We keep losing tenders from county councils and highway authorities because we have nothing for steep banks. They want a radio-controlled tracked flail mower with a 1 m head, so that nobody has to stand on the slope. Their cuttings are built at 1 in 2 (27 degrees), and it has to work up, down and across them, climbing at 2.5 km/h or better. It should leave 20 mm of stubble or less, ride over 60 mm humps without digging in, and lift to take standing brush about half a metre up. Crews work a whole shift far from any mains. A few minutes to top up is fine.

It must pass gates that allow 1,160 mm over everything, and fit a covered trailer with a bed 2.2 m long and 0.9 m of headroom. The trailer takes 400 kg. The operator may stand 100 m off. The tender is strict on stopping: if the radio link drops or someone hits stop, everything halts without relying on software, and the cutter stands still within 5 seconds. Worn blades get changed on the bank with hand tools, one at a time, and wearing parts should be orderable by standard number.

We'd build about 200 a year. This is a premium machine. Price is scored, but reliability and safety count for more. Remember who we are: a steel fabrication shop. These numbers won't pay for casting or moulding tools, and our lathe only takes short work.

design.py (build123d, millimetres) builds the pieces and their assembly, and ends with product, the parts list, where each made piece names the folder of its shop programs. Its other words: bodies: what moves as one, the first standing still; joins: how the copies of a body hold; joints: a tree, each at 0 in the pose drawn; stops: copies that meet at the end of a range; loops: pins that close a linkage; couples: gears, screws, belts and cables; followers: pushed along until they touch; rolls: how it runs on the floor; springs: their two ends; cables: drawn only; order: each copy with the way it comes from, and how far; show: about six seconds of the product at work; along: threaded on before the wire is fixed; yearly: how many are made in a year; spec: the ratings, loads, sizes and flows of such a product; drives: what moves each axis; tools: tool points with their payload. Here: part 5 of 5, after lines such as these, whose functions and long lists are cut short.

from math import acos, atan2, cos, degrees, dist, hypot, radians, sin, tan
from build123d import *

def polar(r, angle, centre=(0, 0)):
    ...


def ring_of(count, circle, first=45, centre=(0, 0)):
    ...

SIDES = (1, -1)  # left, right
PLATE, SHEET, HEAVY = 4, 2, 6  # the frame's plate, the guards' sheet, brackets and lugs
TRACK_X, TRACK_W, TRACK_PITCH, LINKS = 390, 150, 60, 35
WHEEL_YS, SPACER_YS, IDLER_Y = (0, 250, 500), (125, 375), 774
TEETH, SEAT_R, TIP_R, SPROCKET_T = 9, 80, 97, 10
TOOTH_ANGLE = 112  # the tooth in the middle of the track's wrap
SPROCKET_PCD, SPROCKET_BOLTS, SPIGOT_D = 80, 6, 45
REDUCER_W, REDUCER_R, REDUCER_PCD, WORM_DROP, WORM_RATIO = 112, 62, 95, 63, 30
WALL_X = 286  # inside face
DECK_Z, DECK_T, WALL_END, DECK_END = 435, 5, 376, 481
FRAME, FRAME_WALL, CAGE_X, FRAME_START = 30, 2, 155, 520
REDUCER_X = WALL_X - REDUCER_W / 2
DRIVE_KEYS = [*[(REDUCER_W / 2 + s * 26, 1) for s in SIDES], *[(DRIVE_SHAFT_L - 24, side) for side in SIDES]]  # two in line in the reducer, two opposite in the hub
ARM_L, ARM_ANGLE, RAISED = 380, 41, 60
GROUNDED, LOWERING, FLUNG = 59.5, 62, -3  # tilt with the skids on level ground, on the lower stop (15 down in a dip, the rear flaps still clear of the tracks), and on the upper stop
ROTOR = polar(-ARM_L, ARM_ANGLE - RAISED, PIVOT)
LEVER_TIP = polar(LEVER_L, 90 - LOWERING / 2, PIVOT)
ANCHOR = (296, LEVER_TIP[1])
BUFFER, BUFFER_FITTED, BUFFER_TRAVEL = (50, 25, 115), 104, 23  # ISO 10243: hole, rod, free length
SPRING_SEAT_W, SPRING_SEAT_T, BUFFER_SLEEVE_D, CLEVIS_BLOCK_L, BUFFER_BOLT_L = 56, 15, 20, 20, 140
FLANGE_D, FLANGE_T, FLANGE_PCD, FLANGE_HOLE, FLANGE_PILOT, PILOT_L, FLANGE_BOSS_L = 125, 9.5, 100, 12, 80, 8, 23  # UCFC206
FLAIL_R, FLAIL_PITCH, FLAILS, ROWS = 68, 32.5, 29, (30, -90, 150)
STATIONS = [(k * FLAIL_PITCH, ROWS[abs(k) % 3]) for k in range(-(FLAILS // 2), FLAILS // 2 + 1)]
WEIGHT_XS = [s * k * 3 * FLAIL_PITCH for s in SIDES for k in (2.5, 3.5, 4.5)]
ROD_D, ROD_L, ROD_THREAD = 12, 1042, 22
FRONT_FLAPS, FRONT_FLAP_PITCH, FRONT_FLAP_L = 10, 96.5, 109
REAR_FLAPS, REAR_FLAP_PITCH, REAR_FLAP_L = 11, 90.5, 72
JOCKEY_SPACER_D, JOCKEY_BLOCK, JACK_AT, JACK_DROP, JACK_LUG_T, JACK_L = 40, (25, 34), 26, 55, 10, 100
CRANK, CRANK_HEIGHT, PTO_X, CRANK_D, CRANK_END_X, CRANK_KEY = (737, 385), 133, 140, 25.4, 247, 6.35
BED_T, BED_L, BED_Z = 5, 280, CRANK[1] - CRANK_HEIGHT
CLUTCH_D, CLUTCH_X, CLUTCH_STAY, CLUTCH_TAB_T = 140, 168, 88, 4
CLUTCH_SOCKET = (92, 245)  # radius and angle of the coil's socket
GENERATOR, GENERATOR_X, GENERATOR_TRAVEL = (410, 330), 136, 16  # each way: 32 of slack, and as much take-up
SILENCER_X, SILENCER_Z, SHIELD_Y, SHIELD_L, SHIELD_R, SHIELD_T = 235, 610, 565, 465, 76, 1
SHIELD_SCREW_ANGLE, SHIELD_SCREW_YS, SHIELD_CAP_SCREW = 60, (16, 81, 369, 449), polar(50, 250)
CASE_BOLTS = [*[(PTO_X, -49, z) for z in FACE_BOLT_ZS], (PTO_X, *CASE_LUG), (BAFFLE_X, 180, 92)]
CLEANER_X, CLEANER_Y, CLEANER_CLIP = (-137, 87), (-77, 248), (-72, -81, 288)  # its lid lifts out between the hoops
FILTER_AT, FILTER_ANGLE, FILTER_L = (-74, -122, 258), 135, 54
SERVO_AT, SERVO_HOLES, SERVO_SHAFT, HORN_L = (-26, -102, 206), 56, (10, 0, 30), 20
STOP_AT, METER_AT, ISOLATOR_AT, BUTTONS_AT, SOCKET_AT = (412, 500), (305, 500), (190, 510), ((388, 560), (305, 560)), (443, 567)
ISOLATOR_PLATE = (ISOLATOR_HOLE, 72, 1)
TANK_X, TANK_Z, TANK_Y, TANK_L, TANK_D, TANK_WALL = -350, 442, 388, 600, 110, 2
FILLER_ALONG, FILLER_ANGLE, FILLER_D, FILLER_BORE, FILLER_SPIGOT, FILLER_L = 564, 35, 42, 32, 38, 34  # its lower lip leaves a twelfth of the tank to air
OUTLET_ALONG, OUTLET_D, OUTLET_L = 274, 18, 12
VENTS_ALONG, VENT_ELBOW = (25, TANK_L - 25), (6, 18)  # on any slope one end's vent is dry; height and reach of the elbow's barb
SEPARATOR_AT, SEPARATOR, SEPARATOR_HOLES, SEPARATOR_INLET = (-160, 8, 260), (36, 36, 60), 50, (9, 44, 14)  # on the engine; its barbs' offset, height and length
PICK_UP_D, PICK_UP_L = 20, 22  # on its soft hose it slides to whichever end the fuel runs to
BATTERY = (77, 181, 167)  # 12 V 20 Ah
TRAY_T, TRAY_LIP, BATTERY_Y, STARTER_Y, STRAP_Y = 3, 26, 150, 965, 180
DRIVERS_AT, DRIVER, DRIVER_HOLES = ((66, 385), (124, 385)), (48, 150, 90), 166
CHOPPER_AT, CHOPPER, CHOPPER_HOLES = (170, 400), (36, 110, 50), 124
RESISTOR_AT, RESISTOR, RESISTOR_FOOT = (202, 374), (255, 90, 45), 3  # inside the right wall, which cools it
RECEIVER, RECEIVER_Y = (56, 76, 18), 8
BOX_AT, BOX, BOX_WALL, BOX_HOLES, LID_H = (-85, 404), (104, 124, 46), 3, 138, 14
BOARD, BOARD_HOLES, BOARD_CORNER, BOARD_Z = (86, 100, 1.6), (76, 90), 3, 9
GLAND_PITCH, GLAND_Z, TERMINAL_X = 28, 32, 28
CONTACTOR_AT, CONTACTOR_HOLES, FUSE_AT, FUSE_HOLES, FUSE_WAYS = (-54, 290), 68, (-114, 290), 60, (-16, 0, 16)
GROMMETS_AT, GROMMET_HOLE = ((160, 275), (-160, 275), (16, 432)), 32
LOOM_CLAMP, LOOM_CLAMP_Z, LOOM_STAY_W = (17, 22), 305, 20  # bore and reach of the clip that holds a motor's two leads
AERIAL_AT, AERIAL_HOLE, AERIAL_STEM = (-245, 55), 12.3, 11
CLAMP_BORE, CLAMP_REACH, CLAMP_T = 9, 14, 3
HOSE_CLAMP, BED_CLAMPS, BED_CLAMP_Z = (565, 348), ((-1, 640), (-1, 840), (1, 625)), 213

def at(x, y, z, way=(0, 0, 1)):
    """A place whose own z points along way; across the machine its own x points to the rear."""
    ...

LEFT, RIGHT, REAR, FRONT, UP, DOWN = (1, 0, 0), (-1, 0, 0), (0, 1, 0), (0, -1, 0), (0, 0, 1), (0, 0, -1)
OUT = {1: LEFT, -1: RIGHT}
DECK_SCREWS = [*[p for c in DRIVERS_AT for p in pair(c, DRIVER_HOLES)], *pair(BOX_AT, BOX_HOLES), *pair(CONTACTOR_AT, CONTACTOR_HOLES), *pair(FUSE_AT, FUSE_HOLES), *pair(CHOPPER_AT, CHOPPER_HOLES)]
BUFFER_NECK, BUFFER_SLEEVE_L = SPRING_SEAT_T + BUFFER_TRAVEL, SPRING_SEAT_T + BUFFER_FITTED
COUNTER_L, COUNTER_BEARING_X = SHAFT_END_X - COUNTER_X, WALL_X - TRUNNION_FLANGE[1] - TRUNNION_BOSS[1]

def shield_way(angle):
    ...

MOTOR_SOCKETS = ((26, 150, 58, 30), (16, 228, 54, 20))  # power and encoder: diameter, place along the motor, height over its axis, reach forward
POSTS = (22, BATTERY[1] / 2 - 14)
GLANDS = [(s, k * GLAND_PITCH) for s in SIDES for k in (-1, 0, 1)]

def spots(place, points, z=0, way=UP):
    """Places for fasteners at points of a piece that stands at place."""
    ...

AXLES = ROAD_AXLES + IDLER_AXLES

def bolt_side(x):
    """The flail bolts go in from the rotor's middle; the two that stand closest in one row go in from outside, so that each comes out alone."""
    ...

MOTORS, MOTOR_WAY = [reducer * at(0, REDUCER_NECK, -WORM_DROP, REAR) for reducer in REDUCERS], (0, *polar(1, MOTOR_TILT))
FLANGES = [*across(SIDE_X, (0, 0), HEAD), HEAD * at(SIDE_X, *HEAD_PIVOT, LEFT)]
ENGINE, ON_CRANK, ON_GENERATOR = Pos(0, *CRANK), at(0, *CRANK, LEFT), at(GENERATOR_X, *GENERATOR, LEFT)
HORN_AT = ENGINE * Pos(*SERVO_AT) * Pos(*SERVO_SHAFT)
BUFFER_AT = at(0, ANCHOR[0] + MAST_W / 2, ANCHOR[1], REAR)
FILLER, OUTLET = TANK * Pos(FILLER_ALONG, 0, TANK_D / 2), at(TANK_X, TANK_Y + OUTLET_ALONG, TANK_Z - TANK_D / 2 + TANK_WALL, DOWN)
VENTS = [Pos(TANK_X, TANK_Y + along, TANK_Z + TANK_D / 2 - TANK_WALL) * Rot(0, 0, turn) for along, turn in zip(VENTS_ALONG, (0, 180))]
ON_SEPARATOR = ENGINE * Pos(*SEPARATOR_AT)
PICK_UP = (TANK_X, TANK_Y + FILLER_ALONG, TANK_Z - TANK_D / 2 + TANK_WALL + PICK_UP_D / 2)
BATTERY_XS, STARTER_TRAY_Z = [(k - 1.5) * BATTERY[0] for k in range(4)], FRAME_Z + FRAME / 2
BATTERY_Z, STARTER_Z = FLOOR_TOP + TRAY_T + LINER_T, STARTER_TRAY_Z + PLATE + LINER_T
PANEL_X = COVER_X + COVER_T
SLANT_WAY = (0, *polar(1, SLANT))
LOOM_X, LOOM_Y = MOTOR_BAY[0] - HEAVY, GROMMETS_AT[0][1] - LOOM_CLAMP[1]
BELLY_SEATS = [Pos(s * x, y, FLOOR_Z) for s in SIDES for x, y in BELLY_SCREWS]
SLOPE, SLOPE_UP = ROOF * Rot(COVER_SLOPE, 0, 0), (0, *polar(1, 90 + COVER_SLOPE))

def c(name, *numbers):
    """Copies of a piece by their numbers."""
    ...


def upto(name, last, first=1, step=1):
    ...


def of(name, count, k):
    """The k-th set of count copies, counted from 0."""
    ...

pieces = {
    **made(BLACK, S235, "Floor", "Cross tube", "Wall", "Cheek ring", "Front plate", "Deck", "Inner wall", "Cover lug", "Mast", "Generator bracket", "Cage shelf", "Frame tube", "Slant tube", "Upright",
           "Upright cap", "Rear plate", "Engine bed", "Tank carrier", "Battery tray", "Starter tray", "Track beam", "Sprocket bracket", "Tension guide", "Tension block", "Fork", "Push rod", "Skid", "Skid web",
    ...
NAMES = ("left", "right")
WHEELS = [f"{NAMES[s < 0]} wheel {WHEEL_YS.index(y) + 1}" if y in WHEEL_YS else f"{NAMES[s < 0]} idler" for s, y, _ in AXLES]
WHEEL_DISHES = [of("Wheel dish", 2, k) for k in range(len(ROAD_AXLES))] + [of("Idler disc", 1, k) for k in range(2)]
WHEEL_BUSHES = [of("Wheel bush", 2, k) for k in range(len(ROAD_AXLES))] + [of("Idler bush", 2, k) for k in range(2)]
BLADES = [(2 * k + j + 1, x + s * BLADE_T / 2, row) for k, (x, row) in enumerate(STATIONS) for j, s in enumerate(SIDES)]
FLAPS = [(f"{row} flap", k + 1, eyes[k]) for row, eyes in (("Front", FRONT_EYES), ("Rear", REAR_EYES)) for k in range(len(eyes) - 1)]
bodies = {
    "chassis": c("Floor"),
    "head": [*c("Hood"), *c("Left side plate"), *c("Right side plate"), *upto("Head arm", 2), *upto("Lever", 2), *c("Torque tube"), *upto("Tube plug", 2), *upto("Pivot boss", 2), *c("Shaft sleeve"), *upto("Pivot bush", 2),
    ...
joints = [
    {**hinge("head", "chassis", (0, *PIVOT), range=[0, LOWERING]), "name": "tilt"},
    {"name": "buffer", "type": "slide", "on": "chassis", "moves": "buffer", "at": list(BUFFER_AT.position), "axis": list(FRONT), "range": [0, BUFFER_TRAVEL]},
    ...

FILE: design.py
couples = [
    *[{"follows": f"{name} motor", "drive": f"{name} sprocket", "ratio": WORM_RATIO, "between": [f"Worm-{k + 1}", f"Worm wheel-{k + 1}"], "unit": True} for k, name in enumerate(NAMES)],
    *[{"follows": name, "drive": f"{NAMES[s < 0]} sprocket", "between": [dishes[0], f"Sprocket-{1 + (s < 0)}"], "belt": f"Track-{1 + (s < 0)}"} for name, dishes, (s, y, _) in zip(WHEELS, WHEEL_DISHES, AXLES) if y not in WHEEL_YS[1:]],
    {"follows": "countershaft", "drive": "crankshaft", "between": ["Counter pulley-1", "Clutch rotor-1"], "belt": "Main belt-1"},
    {"follows": "main jockey", "drive": "crankshaft", "between": ["Jockey roller-1", "Clutch rotor-1"], "belt": "Main belt-1", "crossed": True},
    {"follows": "rotor", "drive": "countershaft", "between": ["Head pulley-1", "Head pulley-2"], "belt": "Head belt-1"},
    {"follows": "head jockey", "drive": "countershaft", "between": ["Head jockey roller-1", "Head pulley-2"], "belt": "Head belt-1", "crossed": True},
    {"follows": "generator", "drive": "crankshaft", "between": ["Generator rotor-1", "Charge pulley-1"], "belt": "Charge belt-1"},
]


def joined(kind, one, *others):
    return [[one, other, kind] for other in others]


def welds(one, *others):
    """MAG fillet and butt welds; TIG on the thin covers and the tank."""
    return joined("weld", one, *others)


def each_side(kind, *pairs):
    return [[f"{a}-{k}", f"{b}-{k}", kind] for a, b in pairs for k in (1, 2)]


joins = [
    *welds("Floor-1", *upto("Cross tube", 2), *upto("Wall", 2), *upto("Mast", 2), *upto("Loom stay", 2), *upto("Frame tube", 2), "Front plate-1", "Generator bracket-1", "Battery tray-1", *upto("Belly nut", len(BELLY_SEATS))),
    *welds("Engine bed-1", "Generator bracket-1"),
    *welds("Spring seat-1", *upto("Mast", 2), "Deck-1"),
    *welds("Clevis block-1", *upto("Clevis cheek", 2)),
    *welds("Inner wall-1", "Jack lug-1"),
    *[j for name in upto("Outrigger", 2) for j in welds(name, "Frame tube-2", "Engine bed-1", "Tank carrier-1")],
    *welds("Front plate-1", *upto("Wall", 2), *upto("Cage shelf", 2), *upto("Nose guard", 2), *c("Cover lug", 3, 4), "Deck-1", "Inner wall-1"),
    *welds("Deck-1", *upto("Mast", 2), *upto("Cover lug", 2), "Wall-2", "Inner wall-1", "Generator bracket-1"),
    *welds("Wall-1", *upto("Belt cover nut", 3)),
    *welds("Cover stay-1", "Belt cover nut-4"),
    *[j for k in range(2) for j in welds(f"Track beam-{k + 1}", *of("Beam rib", 2, k))],
    *welds("Tank carrier-1", "Wall-2", "Upright-2"),
    *welds("Rear plate-1", *upto("Upright", 2), *upto("Slant tube", 2)),
    *[j for name in ("Engine bed-1", "Starter tray-1") for j in welds(name, *upto("Frame tube", 2))],
    *[j for name in upto("Cross tube", 2) for j in welds(name, *upto("Track beam", 2))],
    *each_side("weld", ("Wall", "Cheek ring"), ("Wall", "Nose guard"), ("Frame tube", "Slant tube"), ("Slant tube", "Upright"), ("Upright", "Upright cap"), ("Track beam", "Sprocket bracket"), ("Track beam", "Tension guide"),
               ("Track beam", "Tension block"), ("Fork", "Yoke"), ("Yoke", "Push rod"), ("Head arm", "Pivot boss"), ("Head arm", "Stop pin"), ("Skid", "Skid web"), ("Hoop", "Front foot"), ("Hoop", "Rear foot")),
    *[j for k, dishes in enumerate(WHEEL_DISHES) for j in welds(f"Wheel hub-{k + 1}", *dishes)],
    *[j for k in range(len(AXLES)) for j in joined("press", f"Wheel hub-{k + 1}", *of("Wheel bearing outer", 2, k))],
    *welds("Hood-1", "Left side plate-1", "Right side plate-1", *upto("Head arm", 2), *upto("Lever", 2)),
    *welds("Torque tube-1", *upto("Head arm", 2), *upto("Lever", 2)),
    *welds("Shaft sleeve-1", "Pivot boss-1", "Sleeve flange-1"),
    *welds("Left side plate-1", "Sleeve flange-1", "Jack lug-2", *upto("Guard nut", 4)),
    *each_side("press", ("Pivot boss", "Pivot bush")),
    *welds("Rotor tube-1", "Drive stub-1", "Plain stub-1", *upto("Lug", 2 * FLAILS), *upto("Balance weight", len(WEIGHT_XS))),
    *[[f"{piece}-{k}", f"{piece} eye-{k}", "weld"] for piece, k, _ in FLAPS],
    *welds("Guard lid-1", "Guard band-1", "Guard rear band-1"),
    *welds("Guard band-1", "Guard rear band-1", *c("Guard tab", 1, 2)),
    *welds("Guard rear band-1", *c("Guard tab", 3, 4)),
    *welds("Belt cover-1", "Belt cover band-1"),
    *welds("Cover roof-1", "Cover front-1", "Cover left-1", "Switch panel-1", "Cover back-1"),
    *welds("Cover front-1", "Cover left-1", "Switch panel-1"),
    *welds("Cover back-1", "Cover left-1", "Switch panel-1"),
    *welds("Tank tube-1", *upto("Tank end", 2), *upto("Outlet boss", 3), "Filler neck-1", *upto("Saddle", 2)),
    *welds("Waist rail-1", *upto("Front foot", 2), *upto("Rear foot", 2)),
    *[j for name in upto("Rung", 2) for j in welds(name, *upto("Hoop", 2))],
    *welds("Rung-1", *c("Cover lug", 5, 6)), *welds("Rung-2", *c("Cover lug", 7, 8)),
    *joined("press", "Torque tube-1", *upto("Tube plug", 2)),
    *joined("press", "Guard lid-1", *upto("Guard plug", 4)),
    *joined("press", "Cover front-1", *upto("Clinch nut", 2)),
    ["Bearing cap-1", "Flange housing-2", "press"],  # its bead snaps into the housing's groove
    ["Dipstick-1", "Engine-1", "press"],  # it is held by its O-ring, and pulls out by hand
    ["Fuel pickup-1", "Tank tube-1", "rests"],  # on the end of its hose
    ["Receiver-1", "Box lid-1", "glue"],  # foam tape
    ["Brake relay-1", "Control board-1", "glue"],  # soldered
    ["Battery tray-1", "Battery liner-1", "glue"], ["Starter tray-1", "Starter liner-1", "glue"],
    *joined("glue", "Battery strap-1", *upto("Strap pad", 4)), *joined("glue", "Starter strap-1", *c("Strap pad", 5, 6)),
]


def put(copies, way=UP, travel=60):
    return {"put": copies, "from": list(way), "travel": travel}


def steer(copies, *moves):
    return {"put": copies, "path": [list(m) for m in moves]}


def group(name, *steps):
    return {"group": name, "steps": list(steps)}


def first(*copies):
    return {"put": list(copies)}


def wound(*copies):
    """Belts and tracks are endless: a belt is laid on before its idler goes in or with the generator slid back, and a track round the retracted idler and last over the sprocket"""
    return [{"put": [name], "in_place": "wound"} for name in copies]


def both(name, count=1, travel=60, outward=1, skip=0):
    """The left copies from the left and the right ones from the right; with outward = -1 from between the tracks."""
    return [put(upto(name, skip + (k + 1) * count, skip + k * count + 1), OUT[s * outward], travel) for k, s in enumerate(SIDES)]


def head_way(u, v):
    return (0, *polar(1, degrees(atan2(v, u)) - RAISED))


def radial(length, angle):
    return (0, *polar(length, angle))


def shaft_end_steps(numbers, way, travel=30):
    return [put(c(name, *numbers), way, travel) for name in ("End washer", "Lock washer", "End bolt")]


def flange_nut_steps(k, inward, ways):
    """Each nut comes in past the shaft, then onto its bolt."""
    places = [p.position for p in spots(FLANGES[k], ring_of(4, FLANGE_PCD))]
    angles = [round(degrees(atan2(p.Z - FLANGES[k].position.Z, p.Y - FLANGES[k].position.Y))) for p in places]
    return [steer([nut], (inward * 15.5, 0, 0), radial(25, angle), radial(160, ways.get(angle, angle))) for nut, angle in zip(of("Flange nut", 4, k), angles)]


def wheel_steps(k):
    s = AXLES[k][0]
    return group(WHEELS[k], first(f"Wheel hub-{k + 1}"), *[put([tread], OUT[s * way], 60) for tread, way in zip(WHEEL_DISHES[k], SIDES)],
                 *[put(c("Wheel bearing outer", 2 * k + j + 1) + c("Wheel bearing inner", 2 * k + j + 1), OUT[s * way], 20) for j, way in enumerate(SIDES)],
                 *[put([WHEEL_BUSHES[k][j]], OUT[s * way], 55) for j, way in enumerate(SIDES)])


def track_drive_steps(k):
    """The flange bearing is slid onto the shaft and bolted where the shaft puts it."""
    n, out, inward = k + 1, OUT[SIDES[k]], OUT[-SIDES[k]]
    name, keys, keyed_side = f"{NAMES[k]} gearmotor", of("Drive key", len(DRIVE_KEYS), k), (0, *polar(1, TOOTH_ANGLE))
    return [
        group(name, first(f"Reducer case-{n}", f"Worm wheel-{n}", f"Worm-{n}"), put([f"Motor stator-{n}", f"Motor rotor-{n}"], MOTOR_WAY, 50), put(of("Motor screw", 4, k), MOTOR_WAY, 30)),
        steer([f"@{name}"], (0, 28, 0), (0, 0, -220)),
        put(of("Reducer screw", 4, k), out, 20),
        group(f"{NAMES[k]} shaft", first(f"Drive shaft-{n}"), put(keys[:2], keyed_side, 10)),
        put([f"@{NAMES[k]} shaft"], inward, 240),
        put([f"Drive spacer-{n}"], out, 130),
        put([f"Drive bearing housing-{n}", f"Drive bearing insert-{n}"], out, 85),
        put(of("Drive bearing bolt", 2, k), out, 35), put(of("Drive bearing nut", 2, k), inward, 15),
        put(keys[2:3], keyed_side, 10), put(keys[3:], [-v for v in keyed_side], 10),
        put([f"Sprocket hub-{n}"], out, 55), put([f"Sprocket-{n}"], out, 30), put(of("Sprocket bolt", SPROCKET_BOLTS, k), out, 25),
        *shaft_end_steps([n], inward), *shaft_end_steps([n + 2], out),
    ]


def in_row(name, row, per=1):
    return [copy for k, (_, angle) in enumerate(STATIONS) if angle == row for copy in of(name, per, k)]


def flail_steps():
    sets = [(row, s, [k + 1 for k, (x, angle) in enumerate(STATIONS) if angle == row and bolt_side(x) == s]) for row in ROWS for s in SIDES]
    aside = {row: radial(100, 180 if row == ROWS[1] else row) for row in ROWS}
    return [
        *[group(f"flail {k + 1}", first(f"Flail bush-{k + 1}"), put(c("Blade", 2 * k + 1), LEFT, 10), put(c("Blade", 2 * k + 2), RIGHT, 10)) for k in range(FLAILS)],
        *[put([f"@flail {k + 1}"], (0, *polar(1, row)), 60) for k, (_, row) in enumerate(STATIONS)],
        *[steer(c("Flail bolt", *numbers), (s * 36, 0, 0), aside[row]) for row, s, numbers in sets],
        *[steer(c("Flail nut", *numbers), (-s * 15, 0, 0), aside[row]) for row, s, numbers in sets],
    ]


def flap_steps(piece, rod, count, washers):
    """The rod is pushed through the left plate, the flaps and washers, and the right plate."""
    name = piece.lower()
    row = [[f"@{name} {k}"] for k in range(1, count + 1)]
    return [
        *[group(f"{name} {k}", first(f"{piece} eye-{k}"), put(c(piece, k), DOWN, 20)) for k in range(1, count + 1)],
        group(f"{name}s", first(f"Flap washer-{washers}"), *([put(c("Flap spacer"), LEFT, 10)] if rod == 1 else []),
              *[step for k, flap in enumerate(row) for step in (put(flap, LEFT, 10), put(c("Flap washer", washers + k + 1), LEFT, 10))]),
        put([f"@{name}s"], FRONT, 260),
        put(c("Flap rod", rod), LEFT, ROD_L + 10), put(c("Flap rod nut", 2 * rod - 1), LEFT, 25), put(c("Flap rod nut", 2 * rod), RIGHT, 25),
    ]


order = [
    # the chassis weldment
    first("Floor-1"), put(upto("Belly nut", len(BELLY_SEATS))), put(upto("Cross tube", 2), DOWN), put(c("Battery tray")), put(upto("Mast", 2) + upto("Loom stay", 2)), put(upto("Frame tube", 2)),
    put(upto("Slant tube", 2), SLANT_WAY), put(upto("Upright", 2)), put(upto("Upright cap", 2)), put(c("Rear plate"), REAR), put(c("Starter tray")), put(c("Engine bed")), put(c("Generator bracket")),
    put(c("Front plate"), FRONT), put(c("Deck"), UP, 160), put(c("Spring seat")), put(c("Inner wall"), LEFT), put(c("Jack lug"), RIGHT), put(upto("Cover lug", 2)), put(upto("Cage shelf", 2) + c("Cover lug", 3, 4), FRONT),
    *both("Wall"), *both("Cheek ring"), put(upto("Belt cover nut", 3), RIGHT, 20), put(upto("Nose guard", 2), FRONT, 240), put(upto("Outrigger", 2), RIGHT), put(c("Tank carrier"), RIGHT),
    *[step for k, s in enumerate(SIDES) for step in (
        group(f"{NAMES[k]} beam", first(f"Track beam-{k + 1}"), put(of("Beam rib", 2, k), DOWN, 90), put(c("Tension guide", k + 1)), put(c("Tension block", k + 1)), put(c("Sprocket bracket", k + 1), OUT[-s])), put([f"@{NAMES[k]} beam"], OUT[s]))],
    # running gear
    *[step for k in (1, 2) for step in (group(f"fork {k}", first(f"Fork-{k}"), put(c("Yoke", k), FRONT), put(c("Push rod", k), FRONT)), put([f"@fork {k}"], REAR, 280))],
    *[step for k in range(len(AXLES)) for step in (wheel_steps(k), put([f"@{WHEELS[k]}"], DOWN, 110))],
    put(upto("Beam spacer", 4), DOWN),
    *both("Axle bolt", 3, 145), *both("Axle bolt", 2, 145, skip=6), *both("Axle nut", 3, 25, -1), *both("Axle nut", 2, 25, -1, 6),
    put(c("Idler washer", 1, 4), LEFT, 10), put(c("Idler washer", 2, 3), RIGHT, 10), *both("Idler bolt", 1, 155), *both("Idler nut", 1, 25, -1),
    *[step for k in (1, 2) for step in (group(f"tensioner {k}", first(f"Tension bolt-{k}"), put(c("Tension nut", k), REAR, 30)), put([f"@tensioner {k}"], FRONT, 40))],
    steer(c("Brake resistor"), (15, 0, 0), (0, 35, 0), (0, 0, -300)), put(upto("Resistor bolt", 3), RIGHT, 20), steer(upto("Resistor nut", 3), (70, 0, 0), (0, 60, 0), (0, 0, -300)),
    *track_drive_steps(0), *track_drive_steps(1), put(upto("Belly plate", 2), DOWN, 20), put(upto("Belly screw", len(BELLY_SEATS)), DOWN, 15),
    # the lift's buffer, whose bolt draws up the spring
    put(upto("Grommet", 3), UP, 20), group("clevis", first("Clevis block-1"), *both("Clevis cheek", 1, 10)), put(["@clevis"]),
    put(c("Buffer sleeve"), REAR, 20), put(c("Buffer spring"), REAR, BUFFER_FITTED + 5), put(c("Buffer washer"), REAR, 10), put(c("Buffer bolt"), REAR, BUFFER_BOLT_L + 5),
    # clamps for hose and leads, generator, batteries and engine
    *[steer(c(name, k + 1), (-40 * s, 0, 0), (0, -100, 0), (0, 0, 400)) for name in ("Loom clamp", "Loom bolt") for k, s in enumerate(SIDES)],
    put(upto("Cable clamp", 3), RIGHT, 15), put(upto("Clamp bolt", 3), RIGHT, 20), put(c("Cable clamp", 4), LEFT, 15), put(c("Clamp bolt", 4), LEFT, 20),
    *[steer(c("Clamp nut", k + 1), (-30 * s, 0, 0), (0, 60 if y > CRANK[0] else -60, 0), (0, 0, 350)) for k, (s, y) in enumerate([(-1, HOSE_CLAMP[0]), *BED_CLAMPS])],
    steer(["Generator-1", "Generator rotor-1"], (-34, 0, 0), (0, 200, 0), (0, 0, 300)),

    *[steer(upto(name, 4), (42.8, 0, 0), (0, 200, 0), (0, 0, 300)) for name in ("Generator washer", "Generator bolt")],
    put(c("Battery liner") + c("Starter liner"), UP, 420), *[put(c("Battery", k), UP, 420) for k in range(1, 6)], put(upto("Tie rod", 4), UP, 300), put(upto("Rod sleeve", 2) + upto("Starter rod sleeve", 2), UP, 300),
    group("battery strap", first("Battery strap-1"), put(upto("Strap pad", 4), DOWN, 10)), group("starter strap", first("Starter strap-1"), put(c("Strap pad", 5, 6), DOWN, 10)),
    put(["@battery strap"], UP, 260), put(["@starter strap"], UP, 260), put(upto("Strap nut", 4), UP, 260), put(upto("Strap nut", 8, 5), DOWN, 20),
    put(["Engine-1", "Crankshaft-1", "Cleaner clip-1", "Fuel filter-1"], UP, 350), put(upto("Case bolt", len(CASE_BOLTS)), LEFT, 20), put(upto("Engine bolt", 4), DOWN, 30), put(c("Dipstick")),
    put(c("Vapour separator")), put(upto("Separator screw", 2), UP, 15), steer(["Throttle servo-1", "Servo horn-1"], (0, 0, 15), (0, -30, 0), (0, 0, 130)), put(upto("Servo screw", 2), UP, 12),
    put(c("Charge pulley"), LEFT, 110), *wound("Charge belt-1"), group("clutch", first("Clutch field-1", "Clutch rotor-1"), put(c("Clutch bush"), LEFT, 10)), put(["@clutch"], LEFT, 120),
    put(c("Clutch post"), LEFT, 45), put(c("Clutch bolt"), LEFT, 60), *shaft_end_steps([8], LEFT),
    group("silencer", first("Silencer-1"), put(c("Heat shield"), FRONT, SHIELD_L), put(upto("Shield screw", 4), shield_way(SHIELD_SCREW_ANGLE), 15),
          put(c("Shield cap", 1), FRONT, 10), put(c("Shield cap", 2), REAR, 10), put(c("Cap screw", 1), FRONT, 15), put(c("Cap screw", 2), REAR, 15)),
    put(["@silencer"], LEFT, 10), put(upto("Silencer bolt", 4), LEFT, 200), steer(upto("Silencer bolt", 8, 5), (22, 0, 0), (0, 0, -30), (200, 0, 0)),
    # the head
    group("head",
          first("Hood-1"),
          group("head frame", first("Torque tube-1"), *both("Lever", 1, 330), *both("Head arm", 1, 30), *both("Pivot boss", 1, 30), *both("Stop pin", 1, 30), put(c("Shaft sleeve"), LEFT), put(c("Sleeve flange"), LEFT)),
          put(["@head frame"], head_way(1, 1)), group("left plate", first("Left side plate-1"), put(upto("Guard nut", 4) + c("Jack lug", 2), RIGHT, 20)), put(["@left plate"], LEFT), put(c("Right side plate"), RIGHT),
          *both("Pivot bush", 1, 35, -1), put(upto("Grease nipple", 2), REAR, 15), *both("Tube plug", 1, 20),
          group("rotor", first("Rotor tube-1"), put(c("Drive stub"), LEFT, 30), put(c("Plain stub"), RIGHT, 30),
                *[put(in_row("Lug", row, 2), (0, *polar(1, row)), 30) for row in ROWS], put(upto("Balance weight", len(WEIGHT_XS)), (0, *polar(1, ROWS[0])), 40), *flail_steps()),
          put(["@rotor"], head_way(0, -1), 300),
          *[step for k, s in enumerate(SIDES) for step in (put([f"Flange housing-{k + 1}", f"Flange insert-{k + 1}"], OUT[s], 100), put(of("Flange bolt", 4, k), OUT[s], 35),
                                                             *flange_nut_steps(k, -s, {-15: 210, 75: 180}))],
          put(c("Set screw", 1, 2), head_way(-1, 0), 12), put(c("Bearing cap"), RIGHT, 35),
          *[step for k, s in enumerate(SIDES) for step in (group(f"{NAMES[k]} skid", first(f"Skid-{k + 1}"), put(c("Skid web", k + 1), head_way(0, 1), 20)), put([f"@{NAMES[k]} skid"], OUT[s]))],
          *both("Skid bolt", 4, 26, -1), *both("Skid nut", 4, 20),
          *flap_steps("Front flap", 1, FRONT_FLAPS, 1), *flap_steps("Rear flap", 2, REAR_FLAPS, FRONT_FLAPS + 2)),
    put(["@head"], FRONT, 300), put(upto("Pivot shim", 2), UP, 70),
    group("left trunnion", first("Trunnion-1"), put(["Shaft bearing outer-1", "Shaft bearing inner-1"], RIGHT, 20)), put(["@left trunnion"], RIGHT, 140), put(c("Trunnion", 2), LEFT, 140), *both("Trunnion screw", 4, 110, -1),
    # belt drives
    put(c("Countershaft"), LEFT, COUNTER_L + 20), put(c("Countershaft spacer"), LEFT, COUNTER_L), put(["Flange housing-3", "Flange insert-3"], LEFT, 100), put(upto("Sleeve bolt", 4), LEFT, 35),
    put(c("Set screw", 3), head_way(-1, 0), 12), *[put(c("Pulley key", k), head_way(1, 0), 10) for k in (1, 2)], steer(c("Pulley key", 3), radial(10, -RAISED), (-70, 0, 0), (0, 0, -200)),
    put(upto("Head pulley", 2), LEFT, 50), put(c("Counter pulley"), RIGHT, 70),
    *shaft_end_steps([5, 6], LEFT), *shaft_end_steps([7], RIGHT, 60),
    *wound("Main belt-1"), put(c("Main jockey spacer"), UP, 120), put(c("Jockey sleeve") + c("Jockey roller"), UP, 160), put(c("Jockey block"), UP, 80),
    put(c("Main jockey bolt"), LEFT, 85), put(c("Jack screw"), UP, JACK_L + 5), put(c("Nose lid"), RIGHT, 12), put(upto("Nose screw", 2), RIGHT, 15),
    *wound("Head belt-1"), put(c("Head jockey spacer"), LEFT, 100), put(c("Head jockey sleeve") + c("Head jockey roller"), LEFT, 70), put(c("Jockey block", 2), RIGHT, 20),
    put(c("Head jockey bolt"), LEFT, 105), put(c("Jack screw", 2), head_way(*polar(1, ARM_ANGLE + 90)), JACK_L + 5),
    group("guard", first("Guard band-1"), put(c("Guard rear band"), head_way(*polar(1, ARM_ANGLE))), put(upto("Guard tab", 4), RIGHT, 20), put(c("Guard lid"), LEFT)),
    put(["@guard"], LEFT, 110), put(upto("Guard screw", 4), LEFT, 110), put(upto("Guard plug", 4), LEFT, 10),
    # lift actuator and electrics
    put(["Actuator-1", "Actuator rod-1"], UP, 120), put(upto("Clevis pin", 2), RIGHT, 55), put(upto("Pin clip", 2), FRONT, 15),
    put(c("Aerial"), UP, 20), steer(c("Aerial nut"), (0, 0, -12), (120, 0, 0), (0, 40, 0), (0, 0, 250)),
    group("control box", first("Control box-1"), *both("Gland", 3, 12), *both("Gland nut", 3, 10, -1), group("board", first("Control board-1"), put(c("Brake relay"), UP, 10)), put(["@board"]), put(upto("Board screw", 4)),
          group("lid", first("Box lid-1"), put(c("Receiver"), DOWN, 20)), put(["@lid"]), put(upto("Lid screw", 4), UP, 30)),
    steer(["@control box"], (0, 0, 5), (-20, 0, 0), (0, 0, 120)), put(upto("Motor driver", 2) + c("Brake chopper") + c("Contactor") + c("Fuse holder"), UP, 120), put(upto("Deck screw", len(DECK_SCREWS)), UP, 12),
    # cover, tracks and cage; what follows them comes off again for service with the cage in place
    group("cover", first("Cover roof-1"), put(c("Cover front"), FRONT), put(upto("Clinch nut", 2), [-v for v in SLOPE_UP], 10), put(c("Cover left") + c("Switch panel"), DOWN), put(c("Cover back"), REAR),
          put(c("Stop collar") + c("Isolator plate"), RIGHT, 10), put(["Stop button-1", "Voltmeter-1", "Isolator-1", *upto("Push button", 2)], RIGHT, 50), put(c("Charging socket"), LEFT, 30),
          put([*upto("Switch nut", 3), "Meter nut-1", "Isolator nut-1"], LEFT, 50), put(c("Socket nut"), RIGHT, 30),
          group("service lid", first("Service lid-1"), put(upto("Lid hinge", 2), UP, 10), put(upto("Hinge screw", 4), UP, 15), put(upto("Hinge nut", 4), DOWN, 12)), put(["@service lid"], UP, 40),
          put(upto("Hinge screw", 8, 5), REAR, 15), put(upto("Hinge nut", 8, 5), FRONT, 10), put(upto("Service screw", 2), SLOPE_UP, 12)),
    put(["@cover"], UP, 300), *both("Cover screw", 2, 12),
    group("stay", first("Cover stay-1"), put(c("Belt cover nut", 4), RIGHT, 20)), put(["@stay"], LEFT, 20), put(upto("Stay bolt", 2), LEFT, 25), put(upto("Stay nut", 2), RIGHT, 15),
    *wound(*upto("Track", 2)),
    group("cage", first("Hoop-1"), put(upto("Rung", 2), RIGHT), put(c("Hoop", 2), RIGHT), put(upto("Cover lug", 8, 5)), put(upto("Front foot", 2) + upto("Rear foot", 2), DOWN), put(c("Waist rail"), UP, 260)),
    put(["@cage"], UP, 350), put(upto("Cage bolt", 4), UP, 30), put(upto("Cage bolt", 8, 5), UP, 70), put(upto("Cage nut", 4), DOWN, 350), put(upto("Cage nut", 8, 5), DOWN, 20),
    put(c("Canopy")), put(upto("Canopy screw", 4), UP, 20),
    group("belt cover", first("Belt cover-1"), put(c("Belt cover band"), RIGHT)), steer(["@belt cover"], (20, 0, 0), (0, 275, 0), (320, 0, 0)), put(upto("Belt cover bolt", 4), LEFT, 15),
    group("tank", first("Tank tube-1"), put(c("Tank end", 1), FRONT), put(c("Tank end", 2), REAR), put(c("Filler neck"), shield_way(FILLER_ANGLE), 20), put(c("Outlet boss") + upto("Saddle", 2), DOWN),
          put(c("Outlet boss", 2, 3), UP, 15), put(upto("Vent elbow", 2), UP, 15), put(c("Fuel tap"), DOWN, 15), steer(c("Fuel pickup"), (0, 0, TANK_Z - PICK_UP[2]), [120 * v for v in shield_way(FILLER_ANGLE)]), put(c("Fuel cap"), shield_way(FILLER_ANGLE), 20)),
    put(["@tank"], RIGHT, 200), put(upto("Saddle bolt", 4), RIGHT, 20), put(upto("Saddle nut", 4), LEFT, 15),
]


def cable(d, finish, *corners, ends_on="chassis"):
    """A lead along straight runs between corners, bent to three diameters and a little more."""
    points = [Vector(p) for p in corners]
    runs = [(b - a).normalized() for a, b in zip(points, points[1:])]
    through = [(points[0], runs[0])]
    for corner, come, go in zip(points[1:], runs, runs[1:]):
        reach = 3.2 * d * tan(radians(come.get_angle(go) / 2))
        through += [(corner - come * reach, come), (corner + go * reach, go)]
    through.append((points[-1], runs[-1]))
    return {"d": d, "finish": finish, "through": [[ends_on if k == len(through) - 1 else "chassis", [round(v, 1) for v in p], [round(v, 3) for v in way]] for k, (p, way) in enumerate(through)]}


def bridge(a, z, b):
    """Corners that rise from a to the height z and drop onto b."""
    return a, (*a[:2], z), (*b[:2], z), b


def from_gland(k, *corners):
    """Corners from the board's terminal out through a gland of the control box."""
    s, y = GLANDS[k]
    x, y, z = BOX_AT[0], BOX_AT[1] + y, DECK_Z + GLAND_Z
    return (x + s * TERMINAL_X, y, DECK_Z + BOARD_Z + 14), (x + s * (TERMINAL_X + 10), y, z), (corners[0], y, z), *corners[1:]


def on_driver(k, y, h=12):
    return (DRIVERS_AT[k][0] + 5, DRIVERS_AT[k][1] + y, DECK_Z + DRIVER[2] + h)


def on_chopper(y):
    return (CHOPPER_AT[0], CHOPPER_AT[1] + y, DECK_Z + CHOPPER[2] + 8)


def motor_lead(k, socket, start, z):
    """Corners from a driver over to the deck's grommet, down through the clip, and low over the motor into its power (0) or encoder (1) socket."""
    s, (_, along, height, reach) = SIDES[k], MOTOR_SOCKETS[socket]
    x, y = s * (LOOM_X - (LOOM_CLAMP[0] + CLAMP_T) / 2), GROMMETS_AT[k][1] + (-3, 5)[socket]
    plug, before = [tuple((MOTORS[k] * Pos(0, -height, along - reach - run)).position) for run in (0, (45, 20)[socket])]
    over = [(x, start[1] - 28, z)] * socket
    aside = [(s * (REDUCER_X - 30), beside, before[2]) for beside in (y + 60, before[1] - 18)] * socket
    return start, (*start[:2], z), *over, (x, y, z), (x, y, before[2]), *aside, before, plug


def vent_hose(k):
    """Corners from a vent's elbow along the top of the tank, and up inside the waist rail to the separator: it drains back all the way."""
    way, (offset_y, height, reach) = SIDES[k], SEPARATOR_INLET
    x, y, z = (VENTS[k] * Pos(0, VENT_ELBOW[1], OUTLET_L + VENT_ELBOW[0])).position
    end = tuple((ON_SEPARATOR * Pos(-SEPARATOR[0] / 2 - reach, -way * offset_y, height)).position)
    return (x, y, z), (x, end[1] - way * 130, z + 4), (x + 70, end[1] - way * 50, z + 16), (end[0] - 25, *end[1:]), end


RED, LOOM, MAIN_LEAD = "red rubber", "black rubber", 10.5
POST_Y, POST_Z = BATTERY_Y + POSTS[1], BATTERY_Z + BATTERY[2] + 6
PLUS, MINUS = (BATTERY_XS[0] - POSTS[0], POST_Y, POST_Z), (BATTERY_XS[-1] + POSTS[0], POST_Y, POST_Z)
FUSE_IN = (FUSE_AT[0], FUSE_AT[1] - 15, DECK_Z + 32)
FUSE_OUT, SOCKET_FUSE, GENERATOR_FUSE = [(FUSE_AT[0] + way, FUSE_AT[1] + 15, DECK_Z + 32) for way in FUSE_WAYS]
CONTACTOR_IN, CONTACTOR_OUT = [(CONTACTOR_AT[0] + s * 14, CONTACTOR_AT[1], DECK_Z + 70) for s in (-1, 1)]
ISOLATOR_BACK = 40 - ISOLATOR_PLATE[2] - PANEL_X
RISER_X = 34  # leads rise between the buffer's spring and the first driver
CLUTCH_PLUG, CLUTCH_BEND = [(CLUTCH_X + 7, *polar(CLUTCH_SOCKET[0] + run, CLUTCH_SOCKET[1], CRANK)) for run in (0, 24)]
FILTER_INLET, FILTER_BEND = [tuple((ENGINE * at(*FILTER_AT, shield_way(FILTER_ANGLE)) * Pos(0, 0, FILTER_L + run)).position) for run in (0, 16)]
RECEIVER_Z = DECK_Z + BOX[2] + LID_H - BOX_WALL - RECEIVER[2]
STARTER_POSTS = [(-POSTS[1], STARTER_Y + s * POSTS[0], STARTER_Z + BATTERY[2] + 6) for s in (-1, 1)]
HORN_TIP = tuple((HORN_AT * Pos(0, -HORN_L, 3.5)).position)
RING = (CLAMP_BORE + CLAMP_T) / 2
BED_RUN_X, BED_RUN_Z, HOSE_X, HOSE_Z = CAGE_X + BED_T / 2 + RING, BED_CLAMP_Z + CLAMP_REACH, -WALL_X - PLATE - RING, HOSE_CLAMP[1] + CLAMP_REACH
TAP_SPOUT, TAP_BARB = [tuple((OUTLET * Pos(0, y, OUTLET_L + z)).position) for y, z in ((22, 12), (0, -10))]
SOLENOID_Y, SOLENOID_Z = CRANK[0] - 160, CRANK[1] + 12

# 48 V rail: four batteries in series, 20 Ah, charged by the generator (56 V, 54 A, fused 80 A) or the socket (10 A, fused 15 A). The generator's regulator reads current
#   and temperature at the minus post and lets only 6 A into the batteries. The rail runs in 35 mm2 through the 200 A fuse, the isolator and the precharged contactor (250 A each)
#   to the two servo drivers (36 A each at rated torque, 72 A in a skid turn, 88 A peak; 16 mm2 on to the second) and the lift actuator (9 A): 185 A at most.
#   The rated slope at full speed takes 2.8 kW, which the generator covers. The voltmeter sits behind the isolator.
#   Each driver feeds its motor and brake by one 4 x 6 + 2 x 1 mm2 cable and reads its encoder by another.
#   The feed of the brake outputs runs in the command leads from the drivers to the brake relay and back.
#   Downhill the motors give back up to 930 W (30 degrees at full speed). The chopper, on the drivers' side of the contactor (6 mm2), holds the rail to 57 V by switching the resistor
#   (2.2 ohm, 26 A, 1.5 kW; 2 x 4 mm2 and a pair for its thermal switch). If that overheats, the chopper's fault contact halts the drivers, and the brakes hold.
# 12 V rail: the starter battery, charged by the engine's coil (15 A). It feeds the starter (150 A) directly, and through the harness's 15 A fuse,
#   the engine loom and the isolator's second pole the control board (6 A), whose outputs work the clutch (4 A), the throttle servo (0.8 A), the starter relay, the ignition relay and the contactor's coil (0.5 A).
# 5 V rail: from the board's regulator, 2 A, for its processor and the receiver (0.3 A). Command leads go to the drivers and the actuator.
# The receiver's two stop relays and the stop button lie in series in the feed of contactor, brake relay, clutch and ignition relay (5 A). The transmitter's stop, half a second without radio,
#   or the button opens it without the board's processor: all drives are cut, and the brakes fall in.
# Leads end in keyed plugs, or in ring lugs under rubber boots, and hoses in clips; these aren't drawn
cables = [
    *[cable(4, LOOM, *bridge((x + POSTS[0], POST_Y, POST_Z), POST_Z + 25, (x + BATTERY[0] - POSTS[0], POST_Y, POST_Z))) for x in BATTERY_XS[:-1]],  # looped flat braids, 35 mm2, sleeved
    cable(MAIN_LEAD, RED, PLUS, (*PLUS[:2], FUSE_IN[2]), FUSE_IN),
    cable(MAIN_LEAD, RED, FUSE_OUT, (*FUSE_OUT[:2], 516), (FUSE_OUT[0] + 10, 198, 516), (ISOLATOR_BACK, 198, 516)),
    cable(MAIN_LEAD, RED, (ISOLATOR_BACK, 184, CONTACTOR_IN[2]), (CONTACTOR_IN[0], 184, CONTACTOR_IN[2]), CONTACTOR_IN),
    cable(MAIN_LEAD, RED, *bridge(CONTACTOR_OUT, 580, on_driver(0, -60))),
    cable(8, RED, *bridge(on_driver(0, -50), 566, on_driver(1, -50))),
    cable(MAIN_LEAD, LOOM, *bridge(MINUS, 590, on_driver(1, -36))),
    cable(8, LOOM, *bridge(on_driver(1, -26), 566, on_driver(0, -26))),
    # motors and brakes, encoders
    *[cable(10, "orange rubber", *motor_lead(k, 0, on_driver(1 - k, 0), z)) for k, z in enumerate((604, 612))],
    *[cable(6, "green rubber", *motor_lead(k, 1, on_driver(1 - k, 38, 8), 584)) for k in range(2)],
    # brake chopper: supply, fault contact, and the resistor
    cable(5, RED, *bridge(on_driver(1, -60), 556, on_chopper(-30))),
    cable(5, LOOM, *bridge(on_driver(1, -14), 556, on_chopper(-14))),
    cable(3, LOOM, *bridge(on_driver(1, 62, 8), 548, on_chopper(12))),
    cable(8, LOOM, *bridge(on_chopper(-45), 525, (166, GROMMETS_AT[0][1], 400)), (135, 328, 400), (30, 362, 400), (20 - WALL_X, 362, 400), (20 - WALL_X, RESISTOR_AT[0] + RESISTOR[0] / 2, 400)),
    # generator and its battery sensor, charging socket, voltmeter
    cable(7, RED, (GENERATOR_X - 110, 400, 372), (GENERATOR_FUSE[0], 400, 372), *bridge((GENERATOR_FUSE[0], 228, 372), 490, GENERATOR_FUSE)),
    cable(7, LOOM, (90, GENERATOR[0] - 61, POST_Z), (90, 290, POST_Z), MINUS),
    cable(4, LOOM, (104, GENERATOR[0] - 59, 346), (104, 290, 346), MINUS),
    cable(4, RED, (PANEL_X - 26, 449, 572), (SOCKET_FUSE[0], 449, 572), (*SOCKET_FUSE[:2], 572), SOCKET_FUSE),
    cable(4, LOOM, (PANEL_X - 26, 439, 562), (152, 439, 566), (152, 392, 566), (136, 378, on_driver(1, 0)[2])),
    cable(3, RED, (34 - PANEL_X, CONTACTOR_IN[1], 498), (CONTACTOR_IN[0] - 4, CONTACTOR_IN[1], 498)),
    cable(3, LOOM, (34 - PANEL_X, 324, 498), (-100, 324, 498), (-100, 324, 560), (36, 364, 560), (64, 368, on_driver(0, 0)[2])),
    # lift actuator: power and command
    cable(7, LOOM, *bridge(on_driver(0, -38), 600, (62, ANCHOR[0] - 55, ANCHOR[1] + 37)), ends_on="actuator"),
    cable(5, LOOM, *from_gland(0, RISER_X, (RISER_X, 376, 596), (36, ANCHOR[0] - 55, 596), (36, ANCHOR[0] - 55, ANCHOR[1] + 34)), ends_on="actuator"),
    # commands to the drivers, contactor coil, stop button and push buttons, aerial
    cable(5, LOOM, *from_gland(1, RISER_X, (RISER_X, 404, 558), (*on_driver(0, 62)[:2], 558), on_driver(0, 62, 8))),
    cable(5, LOOM, *bridge(on_driver(0, 50, 8), 552, on_driver(1, 50, 8))),
    cable(4, LOOM, *from_gland(3, -180, (-180, 334, 467), (CONTACTOR_AT[0], 334, 467), (CONTACTOR_AT[0], CONTACTOR_AT[1] + 26, 467))),
    cable(5, LOOM, *from_gland(4, -180, (-180, STOP_AT[0] - 4, STOP_AT[1] - 10))),
    cable(4, LOOM, (44 - PANEL_X, STOP_AT[0], 506), (-135, STOP_AT[0], 506), (-135, *BUTTONS_AT[0]), (36 - PANEL_X, *BUTTONS_AT[0])),
    cable(4, LOOM, (36 - PANEL_X, 382, 560), (-145, 382, 560), (-145, *BUTTONS_AT[1]), (36 - PANEL_X, *BUTTONS_AT[1])),
    cable(4, LOOM, (BOX_AT[0] - RECEIVER[0] / 2, BOX_AT[1] + GLAND_PITCH, RECEIVER_Z + 6), *from_gland(5, -188)[1:], (-188, 310, 467), (-166, 275, 467), (-166, 275, 405), (-190, 250, 405), (-190, AERIAL_AT[1], 405), (*AERIAL_AT, 405),
          (*AERIAL_AT, DECK_Z - AERIAL_STEM)),
    # the receiver's channels, and its stop relays
    cable(3, LOOM, (BOX_AT[0], BOX_AT[1] + 42, RECEIVER_Z), (BOX_AT[0], BOX_AT[1] + 42, DECK_Z + BOARD_Z + 10)),
    cable(5, RED, (BOX_AT[0] - 24, BOX_AT[1] + 16, RECEIVER_Z), (BOX_AT[0] - 31, BOX_AT[1] + 16, DECK_Z + BOARD_Z + 14)),
    # engine loom with its branches to isolator, clutch and throttle servo; starter battery
    cable(5, LOOM, (2, GROMMETS_AT[2][1], 469), (RISER_X, GROMMETS_AT[2][1], 469), (RISER_X, GROMMETS_AT[2][1], 550), (-45, 368, 550), (-80, 345, 534), (-142, 345, 534), (-142, 180, 534), (ISOLATOR_BACK, 183, 519)),
    cable(7, LOOM, *from_gland(2, GROMMETS_AT[2][0], (*GROMMETS_AT[2], 403), (16, 500, 403), (-5, SOLENOID_Y - 20, SOLENOID_Z))),
    cable(8, LOOM, (-20, SOLENOID_Y - 20, SOLENOID_Z), (-20, 520, SOLENOID_Z), (-20, 520, BED_RUN_Z), (BED_RUN_X, 520, BED_RUN_Z), (BED_RUN_X, 660, BED_RUN_Z), CLUTCH_BEND, CLUTCH_PLUG),
    cable(4, LOOM, (-40, SOLENOID_Y - 20, SOLENOID_Z), (-40, 505, SOLENOID_Z), (-40, 505, 608), (-40, CRANK[0] + SERVO_AT[1] - 11, 608)),
    cable(9, RED, STARTER_POSTS[0], *bridge((-BED_RUN_X, *STARTER_POSTS[0][1:]), BED_RUN_Z, (-BED_RUN_X, SOLENOID_Y - 8, SOLENOID_Z)), (-90, SOLENOID_Y - 8, SOLENOID_Z)),
    cable(9, LOOM, STARTER_POSTS[1], (*STARTER_POSTS[1][:2], 412), (-40, CRANK[0] + 118, 412)),
    # fuel hoses from the pick-up to the tap and on to the engine's filter, vent hoses to the separator and on to the air cleaner, and the throttle's Bowden wire
    cable(6, "yellow rubber", TAP_BARB, (*TAP_BARB[:2], TAP_BARB[2] + 30), (TANK_X, TAP_BARB[1] + 110, PICK_UP[2]), (TANK_X, PICK_UP[1] - PICK_UP_L / 2, PICK_UP[2])),
    cable(8, LOOM, TAP_SPOUT, (TANK_X, 624, TAP_SPOUT[2]), (HOSE_X, 590, HOSE_Z), (HOSE_X, 525, HOSE_Z), (HOSE_X, 525, 402), (-262, 545, 440), (-256, 625, 520), (-256, 625, 665), (-190, 612, 694), FILTER_BEND, FILTER_INLET),
    *[cable(7, LOOM, *vent_hose(k)) for k in range(2)],
    cable(5, LOOM, *[tuple((ON_SEPARATOR * Pos(*p)).position) for p in ((0, SEPARATOR[1] / 2, 52), (0, 46, 52), (0, 46, -4), (CLEANER_X[0] - SEPARATOR_AT[0], 46, -4))]),
    cable(2, "steel", (22, CRANK[0] - 62, HORN_TIP[2] - 12), (22, *HORN_TIP[1:]), HORN_TIP, ends_on="throttle"),
]


def head_at(angle):
    """The head lowered by angle, with its flaps hanging plumb."""
    return {"tilt": angle, **{f"{piece.lower()} {k}": -angle for piece, k, _ in FLAPS}}


def driven(turns):
    """So many turns of both sprockets forward."""
    return {"left sprocket": 360 * turns, "right sprocket": 360 * turns, "roll": turns * TEETH * TRACK_PITCH}


product = {
    "name": "Radio-controlled tracked flail mower",
    "yearly": 200,
    "pieces": pieces,
    "bodies": bodies,
    "joins": joins,
    "joints": joints,
    "couples": couples,
    # the head's weight keeps the pin at the end of its slot, and the spring keeps the clevis on its seat
    "followers": [{"joint": "float.slide", "between": ["Clevis pin-2", "Lever-1"], "toward": -1}, {"joint": "buffer", "between": ["Clevis block-1", "Spring seat-1"], "toward": -1}],
    "springs": [{"copy": "Buffer spring-1", "from": ["chassis", list((BUFFER_AT * Pos(0, 0, SPRING_SEAT_T)).position)], "to": ["buffer", list((BUFFER_AT * Pos(0, 0, BUFFER_SLEEVE_L)).position)]}],
    "stops": [{"joint": "tilt", "at": LOWERING, "between": ["Stop pin-1", "Cheek ring-1"]}, {"joint": "buffer", "at": BUFFER_TRAVEL, "between": ["Buffer sleeve-1", "Spring seat-1"]}],
    "loops": [{"between": ["float", "actuator rod"], "at": [0, *LEVER_TIP], "axis": list(LEFT)}],
    "drives": [
        *[{"joint": f"{name} sprocket", "by": [f"Motor stator-{k + 1}", f"Motor rotor-{k + 1}"], "rated": 110, "peak": 270, "speed": 600, "brake": True} for k, name in enumerate(NAMES)],  # 4.8 N m x 30 x 0.77
        {"joint": "tilt", "by": ["Actuator-1", "Actuator rod-1"], "rated": 900, "peak": 920, "speed": 6, "brake": True},  # 8 kN on 115 mm; the brake is its self-locking screw
        {"joint": "crankshaft", "by": ["Engine-1", "Crankshaft-1"], "rated": 45, "peak": 52, "speed": 21400, "brake": True},  # 3050 rpm at the rotor, 44 m/s at the flails' tips; the brake is the clutch's, on its pulley
        {"joint": "throttle", "by": ["Throttle servo-1", "Servo horn-1"], "rated": 0.6, "peak": 2, "speed": 300},
    ],
    # it runs on its tracks, and these wheels roll on the tracks' inner faces, driven by them
    "rolls": {"along": list(FRONT), "wheels": [[name, dishes[0]] for name, dishes, (_, y, _) in zip(WHEELS, WHEEL_DISHES, AXLES) if y in WHEEL_YS[1:]]},
    "tools": [{"on": "Rotor tube-1", "at": [0, *ROTOR], "payload_kg": 0}],  # it carries nothing
    "order": order,
    "cables": cables,
    "show": [
        {"move": {"throttle": 40, "crankshaft": 600, **{f"blade {k}": (row + 270) % 360 - 180 for k, _, row in BLADES}}, "seconds": 1},
        {"move": {"crankshaft": 2100, **head_at(GROUNDED)}, "seconds": 1.5, "steady": True},
        {"move": {"crankshaft": 4200, **driven(2)}, "seconds": 2, "steady": True},
        {"move": {"crankshaft": 5400, **driven(0), **head_at(0)}, "seconds": 1.5, "steady": True},
    ],
    "spec": {"size": [None, 1160, None], "grams": 400000, "volts": 48, "watts": 3000,
             "loads": [{"joint": "rotor", "newton_metres": 77}, *[{"joint": f"{name} sprocket", "newton_metres": 220} for name in NAMES]]},
}
